**Kick-off: front axle for the 15 t motor grader**

Our grader customer needs an undriven, unbraked front axle that steers, rocks over bumps and leans both wheels against the side thrust of the blade. We will build 300 a year. It sells in the middle of the market, so cost matters, but a breakdown on site costs the owner more.

**What it fits**
- It hangs on the grader's 60 mm fore-and-aft pin, 120 mm above the wheels' axis. The frame's brackets leave 300 mm along the pin; thrust washers and shims come with it.
- The frame's stop pads meet the axle on either side of the pin. It must rock 15° each way before that.
- Wheel faces to ISO 4107: ten M22 x 1.5 studs on 335 mm, pilot 280.8 mm. Tyres are 17.5-25, loaded radius about 650 mm. Rim offset can be ordered to suit.
- Oil at 16 MPa. Steering hoses need M18 x 1.5 ports, lean hoses M22 x 1.5 ends with a 24° cone. The grader's valves lock the oil in.

**What it must do**
- Carry 45 kN on the pin, and 1.5 times that without yielding, at any steering and lean setting.
- Steer the inner wheel at least 45° each way, also at a standstill on dry ground.
- Lean both wheels at least 15° each way, parallel within 1°, and bring them upright again under the standing load.
- Measure 1.9 to 2.4 m over the wheel faces, and reach no more than 500 mm above either wheel's centre with the beam level.
- Weigh no more than 450 kg.
- Let a mechanic correct the toe-in by 2° each way.

It works in mud and dust, greased by the driver. Worn pivots must be renewable in a field workshop.

We are a heavy fabrication and machining shop. This volume won't pay for tooling for large single pieces, and our welders work by hand.

## Design

**Three movements in one wheel end**

Each wheel has to steer and lean, and the whole axle has to rock. I let a C-shaped knuckle lean on a fore-and-aft pin at each end of the beam, and let the spindle steer inside that knuckle on a kingpin. The beam rocks on the grader's pin.

The lean pins stand 808 mm either side of the middle, the kingpins 147 mm further out and the wheel faces another 125 mm. That makes 2,160 mm over the faces.

For lean I compare one cylinder per wheel with one cylinder and a bar. With two, the strokes must agree within 263 x sin 1° = 4.6 mm to keep the wheels parallel, which needs extra valves. With one, a lean bar joins the tops of both knuckles. Its eyes are as far apart as the lean pins, so beam, knuckles and bar form a parallelogram. I take the bar.

The link pins sit 263 mm above the lean pins. Height is worth having here, because every force in the linkage falls as it grows. The uprights end 382 mm above the lean pins, so at full lean the top of a knuckle reaches about 496 mm above the centre of its own tyre. Uprights 5 mm longer would reach 501, 1 mm over the 500 allowed.

For steering, a single cylinder pushes harder than it pulls. To pull 59.7 kN past a 36 mm rod it needs a 78 mm bore, and then it pushes 76 kN. Two 55 mm cylinders, cross-connected by the hoses, give 38.0 + 21.7 = 59.7 kN either way. On a 188 mm arm that is 11.2 kN m straight ahead. A tie rod joins the arms 298 mm from the kingpins. When the inner wheel is at 50° the outer one is at about 41°.

The tie rod's ends would foul a plain 25 inch rim, so the rim must be dished 80 mm outward. That puts the tyre 205 mm outside the kingpin and 352 mm outside the lean pin.

**A beam that is pushed backward as well as up**

Each tyre carries 22.5 kN standing. At full lock a scrubbing tyre can also push back with perhaps 10 kN. One 25.4 mm plate, 169 mm deep, would see 10 kN x 1,085 mm over 18.2 cm³ near the crown, or about 600 MPa. Thicker plate is heavy, and a cast beam needs the tooling we can't pay for. So I box the beam: an arched main plate behind, a bent brace in front, and 12.7 mm plates above and below. The brace bows forward in the middle, which spreads the two pivot bushes over 254 mm between the outer faces. The rear one lies nearer the wheels' axis and takes about 31 of the 45 kN, so it bears 31,000 / (60 x 40) = 13 MPa.

The box stays open on top for 265 mm each side of the middle, because the nuts of the steering cylinders' anchor pins go in there. It drains at its ends.

Cheeks of 25.4 mm plate carry the lean pins. The front ones lie near the lean bar's plane and take its thrust, so their nose has a radius of 62 mm against 48 behind. The cheeks are bevelled from both sides and welded right through.

**Knuckles, pins and bushes**

The knuckle is a 38.1 mm web with a 30 mm boss plate on its front, so the 60 mm lean pin has a seat 68 mm long. Two 76 mm high jaws hold the kingpin, and twin plates rise to the link pin. The lean pin is pressed in and the kingpin is a push fit in its spindle. Each is locked by a set screw in a notch, so they turn only in their bronze bushes.

The wheel's weight enters the upper jaw through the bush's flange and a hard washer. 22,500 N over about 3,240 mm² gives 7 MPa. Shims leave 0.06 mm of float. Welding moves a jaw by far more than that, so both bores and both thrust seats are machined afterwards in one set-up.

For renewal, the kingpin has an M12 thread in its top to pull it by, and the caps over it have a puller thread closed by a plug.

**Holding lean and lock**

The lean cylinder has an 80 mm bore and a 40 mm rod: 80 kN pushing, 60 kN pulling. Its lever never falls below about 250 mm, so the weaker way still gives 15 kN m. Raising the standing load from 17° takes roughly 45 kN x 0.64 m x sin 17° = 8.4 kN m. The stroke ends the travel at 17° each way. Stop blocks at 18° only catch a knuckle whose link pin is out; they are not made to stand the axle on. So each knuckle needs a lock pin to the beam, fitted before a link pin or the lean cylinder's base pin is drawn or a lean hose loosened; upright, it has to hold 22.5 kN x 0.352 m = 7.9 kN m. Cheek and knuckle overlap too little outside the bushes' flanges for a hole through both, so the pin needs lugs of its own. Their place and strength still have to be worked out. The model doesn't have the lock pins yet, and they hold up its release.

The lean bar is 45 x 38.1 mm over 1,616 mm. It buckles at π² x 210,000 x 207,400 / 1,616² = 165 kN, twice the cylinder's push. Tyre loads on locked-in oil can squeeze it harder, so its worst load must be worked out and the bar thickened if need be. Steering lock is a plate on each arm that meets the web.

**Making it at 300 a year**

Beam, knuckles, lugs and lean bar are mostly S355 plate in stock thicknesses, plasma cut and MAG welded in jigs. The cheeks and the bottom plate are S690QL, which costs more and is preheated for welding. Fits are bored after welding. I leave about 12 mm of land beside most plate edges for the fillets.

Spindles are 42CrMo4 forgings, welded to their arms, then hardened and tempered together and ground. Hubs are sand-cast ductile iron with 1.5° of draft. The lean, king, link and base pins are 16MnCr5, drilled before hardening and then ground. Barrels are honed tube and the rods are hard chromed.

I buy the 32018 X wheel bearings, seals, ball joints, spherical bearings, wrapped pivot bushes, studs, screws and grease nipples.

**Order of assembly**

Weld, harden, machine and paint. Build the cylinders, then press in the bushes. Pin the lean cylinder to the beam. Set each knuckle between its shims and press in the lean pin. Fit spindles, kingpins and caps, then the hubs, setting bearing play with the shim under the end cap. Hang the steering cylinders and pin on the lean bar. Fit the tie rod, set toe-in, grease, cycle and plug the ports.

**Check against the brief**

- *45 kN, and 1.5 times without yielding at any setting:* met by estimate in the S690QL pieces only. With 1.5 times the load, full lock, slipping tyres and full lean together, I estimate 428 MPa in the rear cheek's eye. Leaned the wrong way, I estimate 421 MPa at the bottom plate's end. Both are to be tested. S355 would yield there at 345, and a bigger rear eye would run into the steering arm, which passes it by about 2 mm. So the cheeks and bottom plate are S690QL, which yields at 690 MPa, 690 / 428 = 1.6 times the highest estimate. The main plate, brace and knuckle webs are S355; their highest stresses have yet to be worked out against 345 MPa. The seams' fatigue life still has to be worked out, and that too holds up the release.
- *Steering 45°:* travel met, 50°. At a standstill on dry ground I would expect 50 mm bores with 25 mm rods, which give 55 kN, to stall near 47.5°. The 55 mm bores with 36 mm rods give 59.7 kN, so they should stall no sooner. To be tested.
- *Lean 15°, parallel within 1°:* met, 17° each way measured from the beam, by parallelogram.
- *Return to upright:* met for the lift alone, 15 against 8.4 kN m. The side drag of standing tyres comes on top and has to be calculated; if it exceeds 6.6 kN m, the cylinder must grow.
- *Rocking 15°:* the pivot itself doesn't limit it; room and stop loads are to be tested in the frame.
- *Width and height:* met, 2,160 mm over the faces and about 496 mm above the wheel's centre at full lean.
- *Mass:* estimated at 404 kg; to be weighed.
- *Pin, wheel faces and hose ends:* met, with ten M22 x 1.5 studs on 335 mm, a 280.8 mm pilot, M18 x 1.5 ports and M22 x 1.5 cone ends; the axle takes 254 of the 300 mm along the pin.
- *16 MPa:* the lean barrel has the highest hoop stress, 16 x (45² + 40²) / (45² - 40²) = 136 MPa against a yield of 355; met at that pressure. The peak that tyre loads raise in locked-in oil isn't known yet; if it is too high, the buyer must add shock valves. The steering cylinders' ball studs would see 510 MPa at relief pressure with a 50 mm bore, and may see 510 x 1.21 = 617 MPa with the 55 mm bore, so their maker must confirm fatigue life.
- *Toe-in 2° each way:* met. Each end can screw in 12 mm, and 12 mm out still leaves 61 mm of thread; 24 mm in all on a 298 mm arm is about 4.6°.
- *Renewable pivots:* **missed** until the lock pins are designed. There are bushes or replaceable joints throughout, but a link pin or the lean cylinder's base pin can't yet be drawn safely. The pressed-in lean pins need a portable press.
- *Mud and dust, greased by the driver:* not shown. Nipples feed the bronze bushes, hubs and cylinder eyes, but the link bushes and those eyes have no seals. They need them, or a greasing interval proved in mud. The pivot bushes run dry, have no seals either and need them.
- *Cost:* not costed.

I accept some trade-offs. The ball joints sit 104 mm above the lean pins, so 1° of lean moves them 1.8 mm and steers the wheels about 0.5°, which the driver corrects. Steering rods of 25 mm in 50 mm bores would have an estimated buckling margin of only 1.5 to 2.5 at full reach. So they are 36 mm in 55 mm bores, which leaves about 1.5 x (36/25)⁴ / (55/50)² = 5.3 against the usual 3.5. The anchor pins hold the cylinders 85 mm behind the middle of the knuckles' webs; at 80 mm the wider barrels would rub on the main plate. Beside its ball joint, where it hardly bends, each rod is turned down to 25 mm over a length of 30 mm, or it would touch the steering arm at full lock with full lean. At full lock with full lean some gaps shrink to 1 or 2 mm. That stays open: hand welding can use it up, so the tolerances must be added up and the pieces trimmed where they could touch. The anchor nuts can be reached with hand tools only.

design.py (build123d, millimetres) builds the pieces and their assembly, and ends with product, the parts list, where each made piece names the folder of its shop programs. Part 1 of 2:

FILE: design.py
"""Motor grader front axle. x points forward, y along the axle; side -1 is the near (right) wheel, side 1 the far one."""
from math import acos, atan2, cos, degrees, hypot, radians, sin, sqrt, tan
from types import SimpleNamespace

from build123d import *


T12, T16, T25, T32, T38 = 12.7, 15.88, 25.4, 31.75, 38.1  # stock plate
RUN, PRESS, RACE_PRESS = 0.08, 0.09, 0.06  # play of a pin; interference of a bush, and of a bearing's race
CLOSE = 0.07  # a bush's bore is turned so much larger, and closes by as much as it is pressed in
NEAR, FAR = SIDES = (-1, 1)
LEAN, STEER = 17, 50  # travel each way; STEER is the inner wheel's
POSE = 4

# Beam: y from its middle, z from the line through the lean pins
LEAN_PIN_Y, SEAM_Y, NOSE_R = 808, 635, 48
FRONT_NOSE_R, NOSE_BLEND = 62, 30  # the front cheek lies in the lean bar's plane and takes its thrust
CROWN_Y, CROWN_Z, TOP_SLOPE, BELLY_SLOPE, BELLY_R, NOSE_SLOPE = 75, 198, 8, 6, 300, 35
THRUST_D, THRUST_T, DUST_CORD = 84, 3, 5  # flange of the lean and kingpin bushes, and the O-ring round it
PACK_T, FLOAT = 1.21, 0.06  # each flange runs on a hard washer, shimmed from behind to leave this float; the pack is drawn as one
THRUST = THRUST_T + PACK_T
KNUCKLE_BOSS_D, KNUCKLE_BOSS_L = 96, 30  # on the front of the knuckle's web, from jaw to jaw
FORK = T38 + 2 * THRUST + FLOAT  # without the boss
PLATE_X, FACE_X, FRONT_X = (FORK + T25) / 2, FORK / 2 + T25, FORK / 2 + KNUCKLE_BOSS_L
CHEEKS_X = (-FORK / 2, FRONT_X)  # their inner faces
ROOT_FACE = 2  # what is left between the two bevels of a seam that is welded right through
PIVOT_Z, PIVOT_D, PIVOT_SEAT, PIVOT_BUSH_L, PIVOT_CLEAR = 130, 60, 65, 40, 70  # for the grader's 60 mm pivot pin, bushes to ISO 3547
BOSS_R, BOSS_DROP, BOSS_FOOT, PIVOT_TUBE_D = 56, 88, 84, 90
BRACE_BENDS, BRACE_ANGLE, BRACE_R = (130, 540), 7, 60
BRACE_TOP, BRACE_KNEE = (142, 72), 480  # it falls from the middle to its knee; its belly follows the main plate's
BRACE_RISE = (BRACE_BENDS[1] - BRACE_BENDS[0]) * tan(radians(BRACE_ANGLE))
BRACE_FACE_X = FRONT_X + BRACE_RISE + T25
BRACE_SLOPE = degrees(atan2(BRACE_TOP[0] - BRACE_TOP[1], BRACE_KNEE))
LAND = 12  # room beside a plate's edge for its fillet weld
TOP_PLATE_Y = (265, 700)  # top and bottom plates box the beam; it stays open over the anchor nuts, and drains at its ends
POST_FOOT, POST_EDGE = (107, 300), ((135, 215, 15), (153, 328, 3), (238, 292, 60), (250, 188, 20))
BASE_PIN_Y, LUG_R, LUG_X = 197, 40, (T38 + T16) / 2
SEAT_W, SEAT_H, SEAT_Z = 80, 40, 145  # block that carries the front lug
STOP_Z, STOP_HEAD_X = 137, 70
ANCHOR, ANCHOR_BOSS_D, ANCHOR_HEAD = (-85, 153, 50), 46, (56, 7)
ANCHOR_THREAD, ANCHOR_TAIL, ANCHOR_RELIEF = (24, 2), 38, 4  # its nut is tightened to 250 Nm
SPANNER_HOLE, SPANNER_HOLE_R = (7, 3.5), 18

# Knuckle: y outward and z up from its lean pin
WEB_IN, WEB_OUT, WEB_TOP, WEB_R = -24, 60, 212, 56
WEB_HEEL = ((-14, -80, 40), (4, -130, 20), (45, -154, 20))
BOSS_HEEL, BOSS_BEVEL = ((-2, -76, 30), (14, -122, 10)), 12  # of the knuckle's boss
UPRIGHT, LINK_Z = ((-19, 165), (72, 198), (-2, 382), (-75, 382)), 263
PAD_SIZE, PAD_Y = (100, 90), -41
KINGPIN_Y, HUB_Z, JAW_R, JAW_H = 147, 10, 55, 76
LEANS = SimpleNamespace(seat=60, pin=60.05, bush=68, length=T25, feed=T25 / 2)  # the lean pin is pressed into its knuckle
STEERS = SimpleNamespace(seat=50, pin=49.98, bush=58, length=62, feed=JAW_H / 2)  # the kingpin is a push fit in its spindle
CAP_T, PULLER, HANDLE = 10, (10, 1), (12, 18, 24)  # the kingpin's caps and their puller thread; its own thread, depth and core hole
NOTCH_W, NOTCH_DEEP, SET_SCREW = 18, 3, 16
GREASE_D, GROOVE_W, BORE_GROOVE_W, GROOVE_DEEP, FLUTE_D, FLUTE_DEEP, FACE_GROOVE_D = 4, 6, 3, 1, 12.7, 0.7, 7.938  # grease ways
LINK_D, COLLAR_D, COLLAR_L, COLLAR_FLATS, LINK_HEAD, CROSS_HOLE, CENTRE_HOLE = 40, 65, 25, 61, (52, 5), 10.5, (6, 3)
COLLAR_X = T38 / 2 + T16 + COLLAR_L
BAR_H, BAR_EYE_L, LINK_BUSH_D, SPACER_L, END_PLAY = 45, 42, 46, 15, 0.8
BAR_X = T38 / 2 + T16 + SPACER_L + END_PLAY + BAR_EYE_L / 2
CATCH = LEAN + 1  # the lean cylinder's stroke ends the travel; the stops only catch a knuckle that is unpinned
STOP_Y = LEAN_PIN_Y - (STOP_Z * sin(radians(CATCH)) - WEB_IN) / cos(radians(CATCH))
EYE_SPACER = (LINK_D + 0.5, 50, 4.5)  # either side of the lean cylinder's bearings

# Spindle and hub: z outward from the kingpin, y up from the wheel's axis
BODY_W, BODY_UP, BODY_DOWN, DRAFT, FORGED_R = 100, 62, 84, 3, 5
JAW_Z = (HUB_Z - BODY_DOWN - THRUST - FLOAT - JAW_H / 2, HUB_Z + BODY_UP + THRUST + JAW_H / 2)
BEARING_D, BEARING_OD, BEARING_T, CUP_W, STUB_FILLET = 90, 140, 32, 24, 2  # 32018 X
CONES, SEAL_D, SEAL_W, SEALS = (80, 202), 110, 12, (64, 204)  # backs of the cones
SHIM_T = 0.91  # a pack that is chosen to leave the wheel bearings 0.05 of float, drawn as one shim
STUB_D, CAP_PILOT_L, SEAL_LEAD = BEARING_D - 0.02, 6, (3, 4)  # the end cap centres in the outer cone; lead-in for the seals' lips
SPINDLE_END, HUB_CORE, HUB_SEAT = CONES[1] - CAP_PILOT_L - SHIM_T, 126, BEARING_OD - RACE_PRESS
SEAL_SEAT_L = 20  # bored to the seal's size, 140 H8 to ISO 6194
CUPS = (CONES[0] + BEARING_T, CONES[1] - BEARING_T)
GREASE_Z = CUPS[1] - 10  # the grease comes out between the bearings
GREASE_BORE = 10  # along the stub; wide enough to deburr the cross hole through it
HUB_ENDS, HUB_D, HUB_FILLET, FLANGE_D, FLANGE_Z = (62, 220), 176, 16, 374, (103, 125)
HUB_DRAFT, BACK_FILLET, NOSE_CHAMFER = 1.5, 8, 4
PILOT_D, PILOT_Z, BACK_Z = 280.8, 135, 100  # wheel face to ISO 4107
STUDS, STUD_CIRCLE, STUD_D, STUD_SEAT, STUD_L, STUD_HEAD, STUD_TURN = 10, 335, 22, 23, 67, (31, 6), (3, 25)
STUD_PLACES = [Pos(0, 0, FLANGE_Z[0]) * place for place in PolarLocations(STUD_CIRCLE / 2, STUDS).locations]
END_CAP_D, END_CAP_Z, CAP_SCREWS, CAP_CIRCLE, CAP_SINK = 138, (217, 223), 6, 60, 10.5
CAP_PLACES = PolarLocations(CAP_CIRCLE / 2, CAP_SCREWS, 30).locations
CAP_TAPPED, CAP_BORE, CAP_CLEAR, NIPPLE_SINK_D = (22, 27), 17.5, 11, 20  # depths of thread and core hole

# Steering: x forward and y outward from the kingpin, z up from the wheel's axis
ARM_Z, ARM_R, ARM_ANGLE, ARM_EDGE = 19, 30, 9, ((-115, 48, 150), (-115, -26, 80), (-190, -62, 80))
ARM_HEEL = -40  # inner corner of the arm's root
RAM_ARM, TIE_ARM = 188, 298  # ball centres from the kingpin; a 25 inch rim must be dished 80 outward to clear the tie rod
LOCK_R, LOCK_PAD, LOCK_BACK = 28, (90, 122), -70  # the stop's flat lies on the web so far from the kingpin; its back clears the arm's weld
BALL_D, BALL_NECK, BALL_UP, TAPER_D, TAPER = 44, 24, 43, 30, 1 / 10  # ball studs with a 1:10 taper
BALL_Z, HEAD_D, HEAD_Z, BALL_THREAD, SPLIT_PIN_Z = ARM_Z + T32 + BALL_UP, 67, (-26, 24), (24, 1.5), -BALL_UP - T32 - 22.5
TIE_D, TIE_WALL, TIE_THREAD, SHANK_L = 42, 4, (30, 1.5), 135
SLEEVE_AT, SLEEVE_L, SLEEVE_SPIGOT, SLEEVE_TAPPED, SLIT, SLIT_L, SLIT_SAW, SLIT_AT = 62, 125, 15, 85, 3, 70, 63, 42
CLAMP_D, CLAMP_BORE, CLAMP_EAR, CLAMP_BOLT_X, CLAMPS_AT, CLAMP_TURN = 54, TIE_D + 0.05, (42, 36), 30, (80, 118), 25
NECK_D, NECK_L, NECK_BOLT = 34, (35, 75), (58, 22, 34)  # the cylinder's ball head: thread from, to; bolt along, up, grip

# Cylinders: z from the base pin. Bores, threads
STEERING = SimpleNamespace(
    bore=55, tube=65, rod=36, eye_r=38, eye_neck=34, eye_foot=52, grease_at=190, bearing=(30, 55, 32, 20, 47),
    start=48, floor=58, end=482, ports=(68, 445), gland_thread=(59, 1.5), gland_l=44, nose=49, flange=8, keys=(4.763, 27),
    seal=(44, 5), piston_l=34, piston_groove=(44, 4.2), tail=(34, 13), rod_thread=(20, 1.5), rod_in=24, rod_l=466, tip=(22, 40))
LEANING = SimpleNamespace(
    bore=80, tube=90, rod=40, eye_r=44, eye_neck=54, eye_foot=76, grease_at=125, bearing=(40, 62, 28, 22, 53),
    start=70, floor=98, end=425, ports=(108, 388), gland_thread=(84, 1.5), gland_l=113, nose=56, flange=18, keys=(6.35, 44),
    seal=(50, 7), piston_l=46, piston_groove=(64.5, 6.3), tail=(46, 14), rod_thread=(30, 2), rod_in=34, rod_l=322, tip=(8, 15))
EYE_DIMPLE, EYE_DIMPLE_AT = (5, 3), 180  # in the rim of the lean cylinder's eyes
EYE_BEVEL = 5  # at the foot of a steering cylinder's eye; its weld fills it
ROD_NECK = (25, 30)  # a steering rod's end beside its ball joint, slim enough to clear the arm at full lock and lean
GLAND_THREAD_L, GLAND_LAND_L, RELIEF, BORE_LEAD, KEY_DEEP = 14, 32, 3, 3, 6
O_RING_Z, O_RING_CORD, O_RING_GROOVE = -25, 3.5, (2.8, 4.7)
WIPER_OVER, WIPER_MOUTH, WIPER_W, WIPER_H, WIPER_Z = 8, 5.5, 5, 8, 2  # ISO 6195 A: groove and mouth over the rod's size, groove's width, wiper's height, retaining rim
GUIDE, GUIDE_EDGE = (1.55, 4), 3  # guide strip of the thin section of ISO 10766: wall, width
PORT_D, PORT_TOP, PORT_THREAD, PORT_TAPPED, OIL_WAY = 27, 49.5, (18, 1.5), 14, 6  # ports M18 x 1.5, ISO 9974-1
UNION_THREAD, UNION_L, UNION_SEAT = (22, 1.5), 14, (16.3, 14, 8)  # hose ends 14S to ISO 8434-1
UNION_RELIEF, UNION_BORE, UNION_TOP = 2.5, 10, 78
ELBOW_D, ELBOW_TOP, PIPE_AT, PIPE_D, PIPE_BORE, PIPE_SPIGOT, SPIGOT_PLAY, PIPE_L = 26, 74, 62, 18, 8, (14, 7), 0.1, 100

UP, DOWN = (Align.CENTER, Align.CENTER, Align.MIN), (Align.CENTER, Align.CENTER, Align.MAX)
CUT = Mode.SUBTRACT


def polar(r, angle):
    return r * cos(radians(angle)), r * sin(radians(angle))


def frame(origin, z, x):
    return Plane(origin, x_dir=x, z_dir=z).location


def outline(*corners):
    """A face from corners (x, y), (x, y, radius) or (x, y, -chamfer)."""
    with BuildSketch() as face:
        Polygon(*[c[:2] for c in corners], align=None)
        for x, y, size in (c for c in corners if len(c) == 3):
            corner = face.vertices().sort_by_distance((x, y, 0))[0]
            fillet(corner, size) if size > 0 else chamfer(corner, -size)
    return face.sketch


def section(*corners):
    """Half the section of a round piece, from corners (diameter, z) with their radius or -chamfer."""
    return Plane.XZ * outline(*[(d / 2, *rest) for d, *rest in corners])


def band(bore, outside, z, width):
    return section((bore, z), (outside, z), (outside, z + width), (bore, z + width))


def drill(place, *steps):
    """A hole down from a place, in steps (diameter, depth)."""
    with Locations(place):
        for d, depth in steps:
            Cylinder(d / 2, depth, align=DOWN, mode=CUT)


def bevel_seam(face, thickness):
    """Bevels the end of a plate from both sides, down to its root face."""
    chamfer(face.edges().filter_by(Axis.Y), (thickness - ROOT_FACE) / 2)


def nipple_hole(depth):
    return (6, 7.5), (5, depth)


def ring(bore, outside, width, z=0):
    with BuildPart() as part:
        revolve(band(bore, outside, z, width))
    return part.part


# ---- Beam

def top(y):
    return y, CROWN_Z - (abs(y) - CROWN_Y) * tan(radians(TOP_SLOPE))


def belly(y):
    return y, (LEAN_PIN_Y - abs(y)) * tan(radians(BELLY_SLOPE)) - NOSE_R / cos(radians(BELLY_SLOPE))


def brace_top(y):
    return BRACE_TOP[0] - min(abs(y), BRACE_KNEE) * tan(radians(BRACE_SLOPE))


def brace_back(y):
    inner, outer = BRACE_BENDS
    return FRONT_X + (outer - min(max(abs(y), inner), outer)) * tan(radians(BRACE_ANGLE))


def make_main_plate():
    with BuildPart() as plate:
        with BuildSketch():
            add(outline(belly(-SEAM_Y), (*belly(0), BELLY_R), belly(SEAM_Y), top(SEAM_Y), top(CROWN_Y), top(-CROWN_Y), top(-SEAM_Y)))
            with Locations((0, PIVOT_Z)):
                Circle(PIVOT_CLEAR / 2, mode=CUT)
            with Locations(*[(s * ANCHOR[1], ANCHOR[2]) for s in SIDES]):
                Circle(STEERING.bearing[0] / 2, mode=CUT)
        extrude(amount=T25 / 2, both=True)
    return plate.part


def brace_outline(unfold=lambda y: y):
    """The brace seen from behind, or its blank if unfold gives the length along it."""
    stations = sorted({s * y for s in SIDES for y in (0, *BRACE_BENDS, BRACE_KNEE, SEAM_Y)})
    lower = [(unfold(y), belly(y)[1]) if y else (*belly(0), BELLY_R) for y in stations]
    with BuildSketch() as face:
        add(outline(*lower, *[(unfold(y), brace_top(y)) for y in stations[::-1]]))
        with Locations((0, PIVOT_Z)):
            Circle(BOSS_R)
            Circle(PIVOT_CLEAR / 2, mode=CUT)
    return face.sketch


def make_brace():
    inner, outer = BRACE_BENDS
    shift, small, large = T25 * tan(radians(BRACE_ANGLE / 2)), BRACE_R, BRACE_R + T25
    back = [(inner, BRACE_RISE, small), (outer, 0, large), (SEAM_Y, 0)]
    front = [(SEAM_Y, T25), (outer + shift, T25, small), (inner + shift, BRACE_RISE + T25, large)]
    half = back + front
    with BuildPart() as brace:
        with BuildSketch(Plane.XZ):
            add(outline(*half, *[(-y, *rest) for y, *rest in half[::-1]]))
        extrude(amount=CROWN_Z, both=True)
        extrude(brace_outline(), amount=BRACE_RISE + T25, mode=Mode.INTERSECT)
    return brace.part


def make_top_plate():
    """Between the main plate and the brace: x forward, y outward along its slope."""
    first, last = TOP_PLATE_Y
    front = [(brace_back(y), (y - first) / cos(radians(BRACE_SLOPE))) for y in (first, BRACE_BENDS[1], last)]
    with BuildPart() as plate:
        extrude(outline((-FORK / 2, 0), *front, (-FORK / 2, front[-1][1])), amount=T12 / 2, both=True)
    return plate.part


def bottom_outline(unfold=lambda y: y):
    """The bottom plate seen from above, or its blank. It laps under the main plate and the brace."""
    stations = sorted(s * y for s in SIDES for y in (*BRACE_BENDS, STOP_Y))
    return outline(*[(brace_back(y) + LAND, unfold(y)) for y in stations], *[(-FORK / 2 - LAND, unfold(y)) for y in (STOP_Y, -STOP_Y)])


def make_bottom_plate():
    upper, (dy, dz) = [belly(-STOP_Y), (*belly(0), BELLY_R), belly(STOP_Y)], polar(T12, -90 - BELLY_SLOPE)
    y, z = belly(STOP_Y)
    with BuildPart() as plate:
        with BuildSketch(Plane.YZ):
            add(outline((-y - dy, z + dz), (0, belly(0)[1] - T12 / cos(radians(BELLY_SLOPE)), BELLY_R - T12), (y + dy, z + dz), *upper[::-1]))
        extrude(amount=BRACE_FACE_X, both=True)
        extrude(bottom_outline(), amount=CROWN_Z, both=True, mode=Mode.INTERSECT)
        underside = plate.faces().filter_by(lambda face: face.normal_at().Z < -0.9)
        chamfer(underside.edges().filter_by(Axis.X, reverse=True), 0.3)  # deburred
    return plate.part


def cheek_outline(seam_top, top_slope, nose_r=NOSE_R):
    nose, heel = polar(nose_r, 90 - NOSE_SLOPE), polar(NOSE_R, -90 - BELLY_SLOPE)
    steep, flat, seam = tan(radians(NOSE_SLOPE)), tan(radians(top_slope)), SEAM_Y - LEAN_PIN_Y
    knee = (nose[1] + nose[0] * steep - seam_top - seam * flat) / (steep - flat)
    with BuildSketch() as face:
        add(outline((seam, belly(SEAM_Y)[1]), heel, nose, (knee, seam_top - (knee - seam) * flat), (seam, seam_top)))
        Circle(nose_r)
        if nose_r > NOSE_R:
            fillet(face.vertices().sort_by_distance((*heel, 0))[0], NOSE_BLEND)
    return face.sketch


REAR_TOP, FRONT_TOP = (top(SEAM_Y)[1], TOP_SLOPE), (BRACE_TOP[1], 0, FRONT_NOSE_R)  # each cheek is as deep as the plate that it continues


def make_cheek(edge=REAR_TOP):
    with BuildPart() as cheek:
        extrude(cheek_outline(*edge), amount=T25 / 2, both=True)
        bevel_seam(cheek.faces().sort_by(Axis.X)[0], T25)
        Hole(LEANS.bush / 2)
    return cheek.part


def make_front_cheek():
    return make_cheek(FRONT_TOP)


def make_pivot_boss():
    foot = BOSS_FOOT / 2
    touch = polar(BOSS_R, degrees(acos(BOSS_R / hypot(foot, BOSS_DROP)) - atan2(BOSS_DROP, foot)))
    with BuildPart() as boss:
        with BuildSketch():
            Circle(BOSS_R)
            add(outline(touch, (-touch[0], touch[1]), (-foot, -BOSS_DROP, 4), (foot, -BOSS_DROP, 4)))
        extrude(amount=T38)
        Hole(PIVOT_SEAT / 2)
    return boss.part


def make_pivot_tube():
    return ring(PIVOT_CLEAR, PIVOT_TUBE_D, FORK + KNUCKLE_BOSS_L + BRACE_RISE)


def make_post():
    inner, outer = top(POST_FOOT[0]), top(POST_FOOT[1])
    with BuildPart() as post:
        extrude(outline(outer, (outer[0], outer[1] + 6), *POST_EDGE[::-1], (inner[0], inner[1] + 6), inner), amount=T16 / 2, both=True)
    return post.part


def make_rear_lug():
    with BuildPart() as lug:
        add(make_post())
        with Locations((BASE_PIN_Y, LINK_Z)):
            Hole(LINK_D / 2)
    return lug.part


def make_front_lug():
    with BuildPart() as lug:
        with BuildSketch():
            Circle(LUG_R)
            add(outline((LUG_R, 0), (-LUG_R, 0), *[(s * (SEAT_W / 2 + 12), SEAT_Z - SEAT_H / 2 - 12 - LINK_Z, 8) for s in SIDES]))
        extrude(amount=T16 / 2, both=True)
        Hole(LINK_D / 2)
    return lug.part


def make_lug_seat():
    with BuildPart() as seat:
        Box(SEAT_W, SEAT_H, (FORK + T38) / 2, align=UP)
    return seat.part


def make_lean_stop():
    (rear, front), seat = CHEEKS_X, FRONT_TOP[0]
    with BuildPart() as stop:
        extrude(outline((rear, 0), (front, 0), (front, seat), (STOP_HEAD_X, seat), (STOP_HEAD_X, STOP_Z), (rear, STOP_Z)), amount=T25 / 2, both=True)
    return stop.part


ANCHOR_BOSS_L = -ANCHOR[0] - FACE_X - STEERING.bearing[2] / 2
ANCHOR_SHANK = STEERING.bearing[2] + ANCHOR_BOSS_L + T25 - 1  # through the bearing, the boss and the main plate


def make_anchor_boss():
    d = STEERING.bearing[0]
    with BuildPart() as boss:
        revolve(section((d, 0), (ANCHOR_BOSS_D, 0), (ANCHOR_BOSS_D, ANCHOR_BOSS_L, -4), (d, ANCHOR_BOSS_L)))
    return boss.part


def make_anchor_pin():
    d, seat = STEERING.bearing[0] - 0.03, ANCHOR_SHANK
    (head_d, head_t), thread, end = ANCHOR_HEAD, ANCHOR_THREAD[0], -seat - ANCHOR_TAIL
    with BuildPart() as pin:
        revolve(section((0, end), (thread, end, -1.5), (thread, -seat), (d, -seat, -1), (d, 0), (36, 0), (36, 1.5), (head_d, 1.5), (head_d, 1.5 + head_t, -1), (0, 1.5 + head_t)))
        revolve(band(thread - 1.5 * ANCHOR_THREAD[1], d, -seat - ANCHOR_RELIEF, ANCHOR_RELIEF), mode=CUT)
        for y in (0, -SPANNER_HOLE_R):  # for a pin spanner
            drill((0, y, 1.5 + head_t), SPANNER_HOLE)
    return pin.part


# ---- Knuckles and lean linkage

def web_outline():
    heel = JAW_Z[0] - JAW_H / 2
    with BuildSketch() as face:
        add(outline((WEB_OUT, heel), (WEB_OUT, WEB_TOP), (WEB_IN, WEB_TOP), (WEB_IN, 66, 20), polar(WEB_R, 130), polar(WEB_R, 215), *WEB_HEEL))
        Circle(WEB_R)
    return face.sketch

def make_knuckle_web():
    with BuildPart() as web:
        extrude(web_outline(), amount=T38 / 2, both=True)
        Hole(LEANS.seat / 2)
        drill(frame((WEB_OUT, 0, 0), (1, 0, 0), (0, 1, 0)), (SET_SCREW, WEB_OUT))
    return web.part


def knuckle_boss_outline():
    heel, head, back = JAW_Z[0] - JAW_H / 2 + LAND, JAW_Z[1] + JAW_H / 2 - LAND, WEB_IN + LAND
    touch = [polar(KNUCKLE_BOSS_D / 2, angle) for angle in (135, 215)]
    with BuildSketch() as face:
        add(outline((WEB_OUT, heel), (WEB_OUT, head), (back, head, 20), (back, 56, 30), *touch, *BOSS_HEEL, (WEB_OUT - LAND, heel, 10)))
        Circle(KNUCKLE_BOSS_D / 2)
    return face.sketch


def make_knuckle_boss():  # welded to the web all round; its outer edge is bevelled for the seams to the web and to the jaws
    with BuildPart() as boss:
        extrude(knuckle_boss_outline(), amount=KNUCKLE_BOSS_L / 2, both=True)
        chamfer(boss.faces().sort_by(Axis.X)[-1].edges().filter_by(Axis.Y), BOSS_BEVEL)
        Hole(LEANS.seat / 2)
    return boss.part

def make_jaw():  # its thrust seat is faced after welding, in one set-up with the bore
    back = WEB_OUT - KINGPIN_Y
    with BuildPart() as jaw:
        with BuildSketch():
            Circle(JAW_R)
            add(outline((JAW_R, 0), (-JAW_R, 0), (-JAW_R, back), (JAW_R, back)))
        extrude(amount=JAW_H / 2, both=True)
        Hole(STEERS.bush / 2)
        drill(frame((-JAW_R, 0, 0), (-1, 0, 0), (0, 1, 0)), *nipple_hole(JAW_R))
    return jaw.part


def make_upright():
    with BuildPart() as upright:
        extrude(outline(*UPRIGHT), amount=T16 / 2, both=True)
        with Locations((0, LINK_Z)):
            Hole(LINK_D / 2)
    return upright.part


def make_top_pad():
    with BuildPart() as pad:
        with BuildSketch():
            RectangleRounded(*PAD_SIZE, 3)
        extrude(amount=T12)
    return pad.part


def make_plain_collar(length=SPACER_L):
    with BuildPart() as collar:
        revolve(section((LINK_D, 0), (COLLAR_D, 0), (COLLAR_D, length, -1.5), (LINK_D, length)))
    return collar.part


def make_lock_collar():
    with BuildPart() as collar:
        add(make_plain_collar(COLLAR_L))
        Box(2 * COLLAR_D, COLLAR_FLATS, COLLAR_L, align=UP, mode=Mode.INTERSECT)
        drill(frame((0, COLLAR_D / 2, COLLAR_L / 2), (0, 1, 0), (1, 0, 0)), (CROSS_HOLE, COLLAR_D))
    return collar.part


def cross_pin(*far_end):
    """A link pin from its locked end at z = 0."""
    d = LINK_D - RUN
    with BuildPart() as pin:
        revolve(section((0, 0), (d, 0, -1.5), *far_end))
        drill(frame((0, d / 2, COLLAR_L / 2), (0, 1, 0), (1, 0, 0)), (CROSS_HOLE, d))
        drill(frame((0, 0, 0), (0, 0, -1), (1, 0, 0)), CENTRE_HOLE)
    return pin.part


def make_link_pin():
    (head_d, head_t), length = LINK_HEAD, COLLAR_X + BAR_X + BAR_EYE_L / 2 + END_PLAY
    return cross_pin((LINK_D - RUN, length), (head_d, length), (head_d, length + head_t, -1), (0, length + head_t))


def make_base_pin():
    length = 2 * COLLAR_X - COLLAR_L + 3
    return cross_pin((LINK_D - RUN, length, -1.5), (0, length))


def notched_pin(d, start, end, notch_z):
    with BuildPart() as pin:
        revolve(section((0, start), (d, start, -2), (d, end, -2), (0, end)))
        with Locations((0, d / 2, notch_z)):
            Box(d, 2 * NOTCH_DEEP, NOTCH_W, mode=CUT)
    return pin.part


def make_lean_pin():  # z = 0 in the middle of the web; the grease comes out on the unloaded side
    with BuildPart() as pin:
        add(notched_pin(LEANS.pin, -FACE_X, FRONT_X + T25, 0))
        for s, x in zip(SIDES, CHEEKS_X):
            drill(frame((0, 0, x + s * T25), (0, 0, s), (1, 0, 0)), *nipple_hole(T25 - LEANS.feed + GREASE_D))
            drill(frame((0, -LEANS.pin / 2, x + s * LEANS.feed), (0, -1, 0), (1, 0, 0)), (GREASE_D, LEANS.pin / 2))
    return pin.part


KINGPIN_L, KINGPIN_Z, KING_SCREW_Z = JAW_Z[1] - JAW_Z[0] + JAW_H - 2 * CAP_T - 2, sum(JAW_Z) / 2, -25
KING_NOTCH_Z = HUB_Z + KING_SCREW_Z - KINGPIN_Z


def make_kingpin():  # a bolt in its top lowers, turns and pulls it
    thread, tapped, core = HANDLE
    with BuildPart() as pin:
        add(notched_pin(STEERS.pin, -KINGPIN_L / 2, KINGPIN_L / 2, KING_NOTCH_Z))
        drill((0, 0, KINGPIN_L / 2), (thread, tapped), (0.85 * thread, core))
    return pin.part


def bush_bore(p):
    return p.pin + RUN + CLOSE


def flute_x(p):
    return bush_bore(p) / 2 + FLUTE_DEEP - FLUTE_D / 2


def flanged_bush(p):
    """p is LEANS or STEERS. Grease runs round the bore, along two flutes, across the flange and out under the dust ring."""
    bore = bush_bore(p)
    with BuildPart() as bush:
        revolve(section((bore, -THRUST_T, -0.5), (THRUST_D, -THRUST_T), (THRUST_D, 0), (p.bush + PRESS, 0), (p.bush + PRESS, p.length, -1), (bore, p.length, -0.5)))
        revolve(band(p.seat, bore + 2 * GROOVE_DEEP, p.feed - BORE_GROOVE_W / 2, BORE_GROOVE_W), mode=CUT)
        for s in SIDES:
            drill(frame((s * flute_x(p), 0, -THRUST_T), (0, 0, -1), (1, 0, 0)), (FLUTE_D, THRUST_T + p.feed))
        with Locations((0, 0, GROOVE_DEEP - THRUST_T - FACE_GROOVE_D / 2)):
            Cylinder(FACE_GROOVE_D / 2, 2 * THRUST_D, rotation=(0, 90, 0), mode=CUT)
    return bush.part


def greased(plain, outside, z):
    """A bush with a groove round it and a hole from there to the pin."""
    with BuildPart() as bush:
        add(plain)
        revolve(band(outside - 2, outside + 2, z - GROOVE_W / 2, GROOVE_W), mode=CUT)
        drill(frame((0, outside / 2, z), (0, 1, 0), (1, 0, 0)), (GREASE_D, outside / 2))
    return bush.part


def make_lean_bush():
    return flanged_bush(LEANS)


def make_kingpin_bush():
    return greased(flanged_bush(STEERS), STEERS.bush, STEERS.feed)


def make_pivot_shim(p):
    return ring(p.seat + 0.5, THRUST_D - 1, PACK_T, -THRUST)


def make_link_bush():
    end = BAR_EYE_L / 2
    with BuildPart() as bush:
        revolve(section((LINK_D + CLOSE, -end), (LINK_BUSH_D + PRESS, -end), (LINK_BUSH_D + PRESS, end, -1), (LINK_D + CLOSE, end, -0.5)))
    return greased(bush.part, LINK_BUSH_D, 0)


def make_kingpin_cap():  # with its plug out, a screw in its thread jacks or pulls it
    with BuildPart() as cap:
        revolve(section((PULLER[0], 0), (STEERS.bush + PRESS, 0), (STEERS.bush + PRESS, CAP_T, -1), (PULLER[0], CAP_T)))
    return cap.part


def make_lean_bar():
    with BuildPart() as bar:
        with BuildSketch():
            Rectangle(2 * LEAN_PIN_Y, BAR_H)
            with Locations(*[(s * LEAN_PIN_Y, 0) for s in SIDES]):
                Circle(COLLAR_D / 2, mode=CUT)
        extrude(amount=T38 / 2, both=True)
    return bar.part


def make_bar_eye():
    end = BAR_EYE_L / 2
    with BuildPart() as eye:
        revolve(section((LINK_BUSH_D, -end), (COLLAR_D, -end), (COLLAR_D, end, -1.5), (LINK_BUSH_D, end)))
        drill(frame((0, COLLAR_D / 2, 0), (0, 1, 0), (1, 0, 0)), (6, COLLAR_D / 2))
    return eye.part


# ---- Spindles, hubs and steering linkage

def make_spindle():
    half, taper = BODY_W / 2, BODY_W / 2 * tan(radians(DRAFT))
    with BuildPart() as spindle:
        with BuildSketch(Plane.XZ.offset(BODY_DOWN)):  # the forged body; its back keeps the draft
            add(outline((half, half), (-half, half), (-half, taper - half, FORGED_R), (0, -half), (half, taper - half, FORGED_R)))
        extrude(amount=-BODY_DOWN - BODY_UP)
        revolve(section((0, half), (SEAL_D, half), (SEAL_D, CONES[0] - SEAL_LEAD[1]), (SEAL_D - SEAL_LEAD[0], CONES[0]),
                        (STUB_D, CONES[0], STUB_FILLET), (STUB_D, SPINDLE_END, -1), (0, SPINDLE_END)))
        drill(frame((0, BODY_UP, 0), (0, 1, 0), (1, 0, 0)), (STEERS.seat, BODY_UP + BODY_DOWN))
        drill(frame((half, KING_SCREW_Z, 0), (1, 0, 0), (0, 1, 0)), (SET_SCREW, half))
        for place in CAP_PLACES:
            drill(Pos(0, 0, SPINDLE_END) * place, (10, CAP_TAPPED[0]), (8.5, CAP_TAPPED[1]))
        drill((0, 0, SPINDLE_END), (GREASE_BORE, SPINDLE_END - GREASE_Z + OIL_WAY))
        drill(frame((half, 0, GREASE_Z), (1, 0, 0), (0, 1, 0)), (OIL_WAY, half))
    return spindle.part


def hub_d(z):
    """The hub's barrel narrows away from the flange by its draft."""
    return HUB_D - 2 * max(z - PILOT_Z, BACK_Z - z) * tan(radians(HUB_DRAFT))


def make_hub():
    (back, nose), (inner, face) = HUB_ENDS, FLANGE_Z
    with BuildPart() as hub:
        revolve(section(
            (BEARING_OD, back, -1), (hub_d(back), back), (HUB_D, BACK_Z, BACK_FILLET), (PILOT_D, BACK_Z), (PILOT_D, inner), (FLANGE_D, inner), (FLANGE_D, face),
            (PILOT_D, face), (PILOT_D, PILOT_Z, -1.5), (HUB_D, PILOT_Z, HUB_FILLET), (hub_d(nose), nose, -NOSE_CHAMFER), (BEARING_OD, nose, -1),
            (BEARING_OD, nose - SEAL_SEAT_L), (HUB_SEAT, nose - SEAL_SEAT_L), (HUB_SEAT, CUPS[1]), (HUB_CORE, CUPS[1]),
            (HUB_CORE, CUPS[0]), (HUB_SEAT, CUPS[0]), (HUB_SEAT, back + SEAL_SEAT_L), (BEARING_OD, back + SEAL_SEAT_L)))
        with Locations(*STUD_PLACES):
            Cylinder(STUD_SEAT / 2, face - inner, align=UP, mode=CUT)
    return hub.part


def make_hub_shim():
    with BuildPart() as shim:
        with BuildSketch():
            Circle(BEARING_D / 2 - 1)
            Circle(OIL_WAY / 2, mode=CUT)
            with Locations(*CAP_PLACES):
                Circle(CAP_CLEAR / 2, mode=CUT)
        extrude(amount=SHIM_T)
    return shim.part


def make_end_cap():
    (head, face), pilot, foot = END_CAP_Z, BEARING_D - 0.04, CONES[1] - CAP_PILOT_L
    with BuildPart() as cap:
        revolve(section((0, foot), (pilot, foot, -0.5), (pilot, CONES[1]), (SEAL_D - SEAL_LEAD[0], CONES[1]), (SEAL_D, CONES[1] + SEAL_LEAD[1]),
                        (SEAL_D, head), (END_CAP_D, head), (END_CAP_D, face, -1.5), (0, face)))
        for place in CAP_PLACES:
            drill(Pos(0, 0, face) * place, (CAP_BORE, CAP_SINK), (CAP_CLEAR, face))
        drill((0, 0, face), (NIPPLE_SINK_D, CAP_SINK), (6, face))
    return cap.part


def ball_at(radius, side):
    x, y = polar(radius, 180 + ARM_ANGLE)
    return x, side * y


def arm_outline(side):
    tip, root, (outer, *inner) = Vector(ball_at(TIE_ARM, 1)), -BODY_W / 2, ARM_EDGE
    flanks = [tuple(tip + Vector(polar(ARM_R, angle)))[:2] for angle in (280, 109)]
    with BuildSketch() as face:
        add(outline(*[(x, side * y, *r) for x, y, *r in ((root, outer[1]), (root, ARM_HEEL), *inner, *flanks, outer)]))
        with Locations(ball_at(TIE_ARM, side)):
            Circle(ARM_R)
    return face.sketch


def steering_arm(side):
    with BuildPart() as arm:
        extrude(arm_outline(side), amount=T32)
        bevel_seam(arm.faces().sort_by(Axis.X)[-1], T32)
        with Locations(ball_at(RAM_ARM, side), ball_at(TIE_ARM, side)):
            Cone((TAPER_D - TAPER * T32) / 2, TAPER_D / 2, T32, align=UP, mode=CUT)
    return arm.part


def make_near_arm():
    return steering_arm(NEAR)


def make_far_arm():
    return steering_arm(FAR)


def make_steering_stop():
    def at_lock(x, y):
        return Vector(x - T38 / 2, -y).rotate(Axis.Z, -STEER)

    (first, last), centre = LOCK_PAD, at_lock(-LOCK_R - 1, LOCK_PAD[1] - LOCK_R)
    flank, heel, toe, pad = [tuple(v)[:2] for v in (centre + Vector(polar(LOCK_R, 120)), at_lock(-LOCK_R - 1, last), at_lock(0, last), at_lock(0, first))]
    with BuildPart() as stop:
        with BuildSketch():
            add(outline((LOCK_BACK, 22), flank, heel, (*toe, 4), pad, (LOCK_BACK, -28)))
            with Locations(centre):
                Circle(LOCK_R)
        extrude(amount=T12 / 2, both=True)
    return stop.part


def make_tie_tube():
    return ring(TIE_D - 2 * TIE_WALL, TIE_D, TIE_L - 2 * (SLEEVE_AT + SLEEVE_L), SLEEVE_AT + SLEEVE_L)


def make_tie_sleeve():  # one has a right-hand thread and one a left-hand, so that turning the tube sets the toe-in
    (thread, pitch), spigot, end = TIE_THREAD, TIE_D - 2 * TIE_WALL - 0.6, -SLEEVE_L - SLEEVE_SPIGOT
    with BuildPart() as sleeve:
        revolve(section((thread, 0), (TIE_D, 0, -1), (TIE_D, -SLEEVE_L, -3), (spigot, -SLEEVE_L), (spigot, end, -0.5), (thread - pitch, end), (thread - pitch, -SLEEVE_TAPPED), (thread, -SLEEVE_TAPPED)))
        with BuildSketch(Plane.YZ):
            SlotCenterPoint((SLIT_AT, 0), (SLIT_AT, -SLIT_L), SLIT_SAW)
        extrude(amount=SLIT / 2, both=True, mode=CUT)
    return sleeve.part


def clamp_outline():
    (reach, grip), r = CLAMP_EAR, CLAMP_D / 2
    with BuildSketch() as face:
        Circle(r)
        add(outline((grip / 2, 0), (grip / 2, reach, 3), (-grip / 2, reach, 3), (-grip / 2, 0)))
    return face.sketch


def make_tie_clamp():
    with BuildPart() as clamp:
        extrude(clamp_outline(), amount=T25 / 2, both=True)
        Hole(CLAMP_BORE / 2)
        with Locations((0, CLAMP_BOLT_X, 0)):
            Box(SLIT, CLAMP_EAR[0], T25, mode=CUT)
        drill(frame((CLAMP_D / 2, CLAMP_BOLT_X, 0), (1, 0, 0), (0, 1, 0)), (11, CLAMP_D))
    return clamp.part


# ---- Cylinders: c is STEERING or LEANING

def eye_outline(c):
    foot = c.eye_foot / 2
    touch = polar(c.eye_r, degrees(acos(c.eye_r / hypot(c.eye_neck, foot)) + atan2(foot, c.eye_neck)))
    with BuildSketch() as face:
        Circle(c.eye_r)
        add(outline((c.eye_neck, -foot), (c.eye_neck, foot), touch, (touch[0], -touch[1])))
        split(bisect_by=Plane.YZ.offset(c.eye_neck), keep=Keep.BOTTOM)
    return face.sketch


def on_rim(c, angle):
    return frame(polar(c.eye_r, angle), polar(1, angle), (0, 0, 1))


def eye_nipple(c):
    return on_rim(c, c.grease_at)


def make_eye(c):
    with BuildPart() as eye:
        extrude(eye_outline(c), amount=T25 / 2, both=True)
        Hole((c.bearing[1] - RACE_PRESS) / 2)
        drill(eye_nipple(c), (6, c.eye_r))
        if c is LEANING:
            drill(on_rim(c, EYE_DIMPLE_AT), EYE_DIMPLE)
        else:
            chamfer(eye.faces().sort_by(Axis.X)[-1].edges().filter_by(Axis.Y), EYE_BEVEL)
    return eye.part


def make_base(c):
    with BuildPart() as base:
        revolve(section((0, c.eye_neck), (c.tube, c.eye_neck, -2), (c.tube, c.start, -3), (c.bore - 0.2, c.start), (c.bore - 0.2, c.floor, -1), (0, c.floor)))
    return base.part


def port_places(c):
    """On the axis, pointing out of each port: upward, but the lean cylinder's rod port looks to the rear."""
    return [frame((0, 0, z), (-1, 0, 0) if c is LEANING and z > c.end / 2 else (0, 1, 0), (0, 0, 1)) for z in c.ports]


def make_barrel(c):
    (thread, pitch), step = c.gland_thread, c.end - GLAND_THREAD_L - RELIEF
    with BuildPart() as barrel:
        revolve(section((c.bore, c.start), (c.tube, c.start, -2), (c.tube, c.end, -0.5), (thread, c.end), (thread, step + RELIEF), (thread + 0.4, step + RELIEF), (thread + 0.4, step), (thread - pitch, step), (c.bore, step - BORE_LEAD)))
        for place in port_places(c):
            drill(place * Pos(0, 0, c.tube / 2), (OIL_WAY, c.tube / 2))
    return barrel.part


def seal_grooves(c):
    """The grooves of the wiper and of the rod seal in the gland: diameter, where each begins, and its width."""
    wiper, width = c.flange - WIPER_Z - WIPER_W, c.seal[1] + 1
    return (c.rod + WIPER_OVER, wiper, WIPER_W), (c.seal[0], wiper - 6 - width, width)


def key_places(c):
    """The gland's holes for a pin or hook spanner."""
    return PolarLocations(c.keys[1], 4, 90 if c is LEANING else 45).locations


def make_gland(c):
    (thread, pitch), land = c.gland_thread, c.bore - RUN
    deep, wide = O_RING_GROOVE
    with BuildPart() as gland:
        revolve(section((c.rod, c.flange), (c.tube, c.flange, -1), (c.tube, 0), (thread, 0), (thread, -GLAND_THREAD_L, -1), (land, -GLAND_THREAD_L),
                        (land, -GLAND_LAND_L, -1), (c.nose, -GLAND_LAND_L), (c.nose, -c.gland_l, -1), (c.rod, -c.gland_l, -1)))
        revolve(band(thread - 1.5 * pitch, c.tube, -RELIEF, RELIEF), mode=CUT)
        revolve(band(c.bore - 2 * deep, c.bore, O_RING_Z - wide / 2, wide), mode=CUT)
        for groove in seal_grooves(c):
            revolve(band(c.rod - 1, *groove), mode=CUT)
        drill((0, 0, c.flange), (c.rod + WIPER_MOUTH, WIPER_Z))
        for place in key_places(c):
            drill(Pos(0, 0, c.flange) * place, (c.keys[0], KEY_DEEP))
    return gland.part


def guide_places(c):
    return -GUIDE_EDGE - GUIDE[1], GUIDE_EDGE - c.piston_l


def make_piston(c):
    (thread, pitch), (tail_d, tail_l), (root, width), d = c.rod_thread, c.tail, c.piston_groove, c.bore - 0.6
    with BuildPart() as piston:
        revolve(section((0, 0), (d, 0, -0.5), (d, -c.piston_l, -0.5), (tail_d, -c.piston_l), (tail_d, -c.piston_l - tail_l, -1), (0, -c.piston_l - tail_l)))
        revolve(band(root, c.bore, -(c.piston_l + width) / 2, width), mode=CUT)
        for z in guide_places(c):
            revolve(band(c.bore - 2 * GUIDE[0], c.bore, z, GUIDE[1]), mode=CUT)
        drill((0, 0, 0), (thread, c.rod_in + 1.5 * pitch), (thread - pitch, c.rod_in + 4 * pitch))
        drill(frame((0, tail_d / 2, -c.piston_l - tail_l / 2), (0, 1, 0), (1, 0, 0)), (6, tail_d))  # for a tommy bar
    return piston.part

def make_rod(c):
    (thread, pitch), (tip_d, tip_l), d = c.rod_thread, c.tip, c.rod - RUN
    shoulder = [(d, 0, -0.5)] if c is STEERING else [(d - 2, 0), (d, BORE_LEAD)]  # the lean rod takes its seals from this end
    neck_d, neck_l = ROD_NECK if c is STEERING else (0, 0)
    end = c.rod_l - tip_l - neck_l
    tip = [(neck_d, end), (neck_d, c.rod_l - tip_l), (tip_d, c.rod_l - tip_l), (tip_d, c.rod_l, -1.5)] if c is STEERING else [(tip_d, c.rod_l)]  # the lean rod's is a cone, which the eye's weld fills
    with BuildPart() as rod:
        revolve(section((0, -c.rod_in), (thread, -c.rod_in, -1.5), (thread, 0), *shoulder, (d, end - BORE_LEAD), (d - 2, end), *tip, (0, c.rod_l)))
        revolve(band(thread - 1.5 * pitch, c.rod, -RELIEF, RELIEF), mode=CUT)
        if c is STEERING:
            revolve(band(tip_d - 1.5 * pitch, c.rod, c.rod_l - tip_l, RELIEF), mode=CUT)
    return rod.part


def make_eye_spacer():
    return ring(*EYE_SPACER)


def cone_seat(bore, top):
    """Corners of a hose end's 24 degree seat, from its mouth inward."""
    mouth, tube, deep = UNION_SEAT
    return (mouth, top), (tube, top - (mouth - tube) / 2 / tan(radians(12))), (tube, top - deep), (bore, top - deep)


def saddled(c, *corners):
    """A round boss, hollowed to sit on the barrel, whose axis is x."""
    with BuildPart() as boss:
        revolve(section(*corners))
        Cylinder(c.tube / 2, c.tube, rotation=(0, 90, 0), mode=CUT)
    return boss.part


def make_port_boss():
    (thread, pitch), step = PORT_THREAD, PORT_TOP - PORT_TAPPED
    return saddled(STEERING, (thread - pitch, 0), (PORT_D, 0), (PORT_D, PORT_TOP, -1), (thread, PORT_TOP), (thread, step), (thread - pitch, step))

def make_port_union():
    d, neck = UNION_THREAD[0], UNION_TOP - UNION_L
    return saddled(LEANING, (UNION_BORE, 0), (d, 0), (d, neck - RELIEF), (d - UNION_RELIEF, neck - RELIEF), (d - UNION_RELIEF, neck), (d, neck), (d, UNION_TOP, -1), *cone_seat(UNION_BORE, UNION_TOP))


def make_port_elbow():
    with BuildPart() as elbow:
        add(saddled(LEANING, (0, 0), (ELBOW_D, 0), (ELBOW_D, ELBOW_TOP, -2), (0, ELBOW_TOP)))
        Cylinder(UNION_BORE / 2, PIPE_AT + UNION_BORE / 2, align=UP, mode=CUT)
        drill(frame((-ELBOW_D / 2, 0, PIPE_AT), (-1, 0, 0), (0, 1, 0)), PIPE_SPIGOT, (PIPE_BORE, ELBOW_D / 2))
    return elbow.part


def make_port_pipe():
    d, neck, (spigot, sunk), foot = UNION_THREAD[0], PIPE_L - UNION_L, PIPE_SPIGOT, ELBOW_D / 2
    with BuildPart() as pipe:
        revolve(section((PIPE_BORE, foot - sunk), (spigot - SPIGOT_PLAY, foot - sunk), (spigot - SPIGOT_PLAY, foot), (PIPE_D, foot), (PIPE_D, neck), (d, neck, -1), (d, PIPE_L, -1), *cone_seat(PIPE_BORE, PIPE_L)))
    return pipe.part


# ---- Bought parts

def socket_screw(length):  # ISO 4762 M10
    with BuildPart() as screw:
        revolve(section((0, -length), (10, -length, -0.6), (10, 0), (16, 0), (16, 10, -0.9), (0, 10)))
        with BuildSketch(Plane.XY.offset(10)):
            RegularPolygon(4, 6, major_radius=False)
        extrude(amount=-5.5, mode=CUT)
    return screw.part


def hexagon(flats, height, bore=0):
    with BuildPart() as part:
        with BuildSketch():
            RegularPolygon(flats / 2, 6, major_radius=False)
        extrude(amount=height)
        revolve(section((bore, 0), (flats, 0), (1.16 * flats, 0.06 * flats), (1.16 * flats, height - 0.06 * flats), (flats, height), (bore, height)), mode=Mode.INTERSECT)
    return part.part


def lock_nut(d, flats, height):  # ISO 10511
    with BuildPart() as nut:
        add(hexagon(flats, height, d))
        revolve(section((d, height), (0.94 * flats, height), (0.8 * flats, height + 0.3 * d), (d, height + 0.3 * d)))
    return nut.part


def hex_bolt(length):  # ISO 4017 M10
    with BuildPart() as bolt:
        add(hexagon(16, 6.4))
        Cylinder(5, length, align=DOWN)
    return bolt.part


def set_screw(length):  # ISO 4026 M16
    with BuildPart() as screw:
        revolve(section((0, -length), (SET_SCREW, -length, -0.6), (SET_SCREW, 0), (0, 0)))
        with BuildSketch():
            RegularPolygon(4, 6, major_radius=False)
        extrude(amount=-10, mode=CUT)
    return screw.part


def make_nipple():  # DIN 71412 A M6
    with BuildPart() as nipple:
        add(hexagon(7, 3))
        revolve(section((0, -5.5), (6, -5.5, -0.6), (6, 3), (4.9, 4.4), (4.9, 5.8), (6.5, 6.8), (6.5, 7.9), (3.2, 10.5), (0, 10.5)))
    return nipple.part


def make_stud():  # its knurl is drawn plain
    (head_d, head_t), grip = STUD_HEAD, FLANGE_Z[1] - FLANGE_Z[0] - 3
    with BuildPart() as stud:
        revolve(section((0, -head_t), (head_d, -head_t, -1.5), (head_d, 0), (STUD_SEAT + 0.08, 0), (STUD_SEAT + 0.08, grip), (STUD_D, grip + 1), (STUD_D, STUD_L, -1.5), (0, STUD_L)))
    return stud.part


def make_cup():  # its back at z = 0, the cone's back at BEARING_T
    with BuildPart() as cup:
        revolve(section((120, 0), (BEARING_OD, 0, -1.5), (BEARING_OD, CUP_W), (133.5, CUP_W)))
    return cup.part


def make_cone():  # with its rollers and cage
    with BuildPart() as cone:
        revolve(section((BEARING_D, 0), (119.9, 0), (133.4, CUP_W), (112, CUP_W + 2), (112, BEARING_T), (BEARING_D, BEARING_T, -STUB_FILLET)))
    return cone.part


def make_hub_seal():  # fitted with its lip outward, so that it keeps dirt out and lets spent grease pass
    with BuildPart() as seal:
        revolve(section((SEAL_D + 5, 0), (BEARING_OD + PRESS, 0, -1), (BEARING_OD + PRESS, SEAL_W, -1), (BEARING_OD - 7, SEAL_W), (BEARING_OD - 7, 3.5), (SEAL_D + 8, 3.5), (SEAL_D + 8, SEAL_W - 1), (SEAL_D + 4, SEAL_W - 1), (SEAL_D - 0.3, 8.5), (SEAL_D + 5, 3.5)))
    return seal.part


def make_ball_ring(c):
    bore, _, width, _, ball = c.bearing
    with BuildPart() as inner:
        Sphere(ball / 2)
        Cylinder(bore / 2 + 2, width)
        Cylinder(ball, width, mode=Mode.INTERSECT)
        Hole(bore / 2)
    return inner.part


def make_ball_race(c):
    _, outside, _, width, ball = c.bearing
    with BuildPart() as outer:
        Cylinder(outside / 2, width)
        Sphere(ball / 2 + 0.04, mode=CUT)
    return outer.part


def make_lip_seal(c):  # a U-cup with its heel at z = 0
    outside, height = c.seal
    wall = outside - c.rod
    with BuildPart() as seal:
        revolve(section(*[(c.rod + across * wall, up * height) for across, up in ((0.05, 0), (0.95, 0), (0.95, 0.4), (1.12, 0.85), (0.75, 1), (0.5, 0.55), (0.25, 1), (-0.12, 0.85), (0.05, 0.4))]))
    return seal.part


def make_wiper(c):  # its foot at z = 0; its lip stands out of the gland
    with BuildPart() as wiper:
        revolve(section(*[(c.rod + over, z) for over, z in (
            (2, 0), (WIPER_OVER + 1, 0), (WIPER_OVER + 1, WIPER_W - 1), (WIPER_MOUTH - 0.2, WIPER_W - 1), (WIPER_MOUTH - 0.2, WIPER_H - 1), (1.5, WIPER_H), (-1, WIPER_H), (2, WIPER_W - 1))]))
    return wiper.part


def make_dust_ring():  # stretched round a bush's flange, and squeezed between the faces beside it
    with BuildPart() as seal:
        with Locations((0, 0, -THRUST / 2)):
            Torus((THRUST_D + 0.85 * DUST_CORD) / 2, DUST_CORD / 2)
    return seal.part


def make_o_ring(c):
    with BuildPart() as seal:
        Torus((c.bore - O_RING_GROOVE[0]) / 2, O_RING_CORD / 2)
    return seal.part


def make_piston_seal(c):
    root, width = c.piston_groove
    squeeze = 0.1 * (c.bore - root)
    return ring(root - squeeze, c.bore + squeeze, 0.7 * width, -0.35 * width)


def make_guide_ring(c):
    return ring(c.bore - 2 * GUIDE[0], c.bore - 0.06, GUIDE[1] - 0.2, 0.1)


def make_port_plug():
    with BuildPart() as plug:
        revolve(section((0, -12), (PORT_THREAD[0], -12, -1), (PORT_THREAD[0], 0), (30, 0), (30, 4, -1), (0, 4)))
        with BuildSketch(Plane.XY.offset(4)):
            RegularPolygon(4, 6, major_radius=False)
        extrude(amount=-7, mode=CUT)
    return plug.part


def make_taper_plug():  # DIN 906; its taper isn't drawn
    with BuildPart() as plug:
        revolve(section((0, -8), (PULLER[0], -8, -0.6), (PULLER[0], 0, -0.6), (0, 0)))
        with BuildSketch():
            RegularPolygon(2.5, 6, major_radius=False)
        extrude(amount=-4, mode=CUT)
    return plug.part


def make_cap_nut():
    with BuildPart() as cap:
        with Locations((0, 0, -10)):
            add(hexagon(27, 13))
        Cylinder(11, 6, align=UP)
        drill((0, 0, 0), (UNION_THREAD[0], 10))
    return cap.part


def ball_head(tie):
    """The housing of a ball joint about the ball's centre; its shank or neck points along z, its stud down y."""
    low, high = HEAD_Z
    with BuildPart() as head:
        lid = [(HEAD_D - 10, high), (HEAD_D - 14, high - 4), (36, high), (0, high + 1)] if tie else [(HEAD_D - 8, high), (HEAD_D - 10, high - 1.5), (0, high)]
        flank = [(HEAD_D - 2, low, -4), (HEAD_D + 1, 0, 150), (HEAD_D - 2, high, -1.5)] if tie else [(HEAD_D, low, -4), (HEAD_D, -3), (HEAD_D + 1.5, -2), (HEAD_D + 1.5, 2), (HEAD_D, 3), (HEAD_D, high, -1.5)]
        add(revolve(section((0, low), *flank, *lid), mode=Mode.PRIVATE).rotate(Axis.X, -90))
        if tie:
            revolve(section((0, 20), (38, 20), (38, 45), (TIE_THREAD[0], 50), (TIE_THREAD[0], SHANK_L, -1.5), (0, SHANK_L)))
            with Locations(frame((0, high, 0), (0, 1, 0), (1, 0, 0))):
                add(make_nipple())
            drill(frame((0, low / 2, -HEAD_D / 2), (0, 0, -1), (1, 0, 0)), (3, 2))
        else:
            along, up, grip = NECK_BOLT
            revolve(section((0, 20), (NECK_D, 20), (NECK_D, NECK_L[1], -4), (0, NECK_L[1])))
            with Locations((0, up, along)):
                Cylinder(11, grip, rotation=(0, 90, 0))
                Box(SLIT, 2 * up, NECK_L[1] - NECK_L[0], mode=CUT)
            drill(frame((grip / 2, up, along), (1, 0, 0), (0, 1, 0)), (10.5, grip))
            drill((0, 0, NECK_L[1]), (STEERING.tip[0], NECK_L[1] - NECK_L[0] + 4))
            for s in SIDES:  # seats for the bolt's head and nut
                drill(frame((s * (grip / 2 + 9), up, along), (s, 0, 0), (0, 1, 0)), (20, 9))
        Sphere(BALL_D / 2 + 0.04, mode=CUT)
        add(revolve(section((0, low), (55, low), (37, -10), (0, -10)), mode=Mode.PRIVATE).rotate(Axis.X, -90), mode=CUT)
    return head.part


def make_ball_stud():
    small, thread = -BALL_UP - T32 + 3, BALL_THREAD[0]
    with BuildPart() as stud:
        Sphere(BALL_D / 2)
        revolve(section((0, 0), (BALL_NECK, 0), (BALL_NECK, -20), (TAPER_D, -BALL_UP), (TAPER_D - TAPER * (T32 - 3), small), (thread, small), (thread, SPLIT_PIN_Z - 7, -1), (0, SPLIT_PIN_Z - 7)))
        drill(frame((thread / 2, 0, SPLIT_PIN_Z), (1, 0, 0), (0, 1, 0)), (5, thread))
    return stud.part


def make_boot(d):
    with BuildPart() as boot:
        foot = -BALL_UP - 0.7  # it is pressed onto the arm and stretched over the stud
        revolve(section((TAPER_D - 1, foot), (d, foot), (d, -BALL_UP + 5, -1.5), (TAPER_D + 1, -BALL_UP + 6), (BALL_NECK + 4, HEAD_Z[0] - 1), (BALL_NECK + 1.4, HEAD_Z[0] - 1)))
    return boot.part
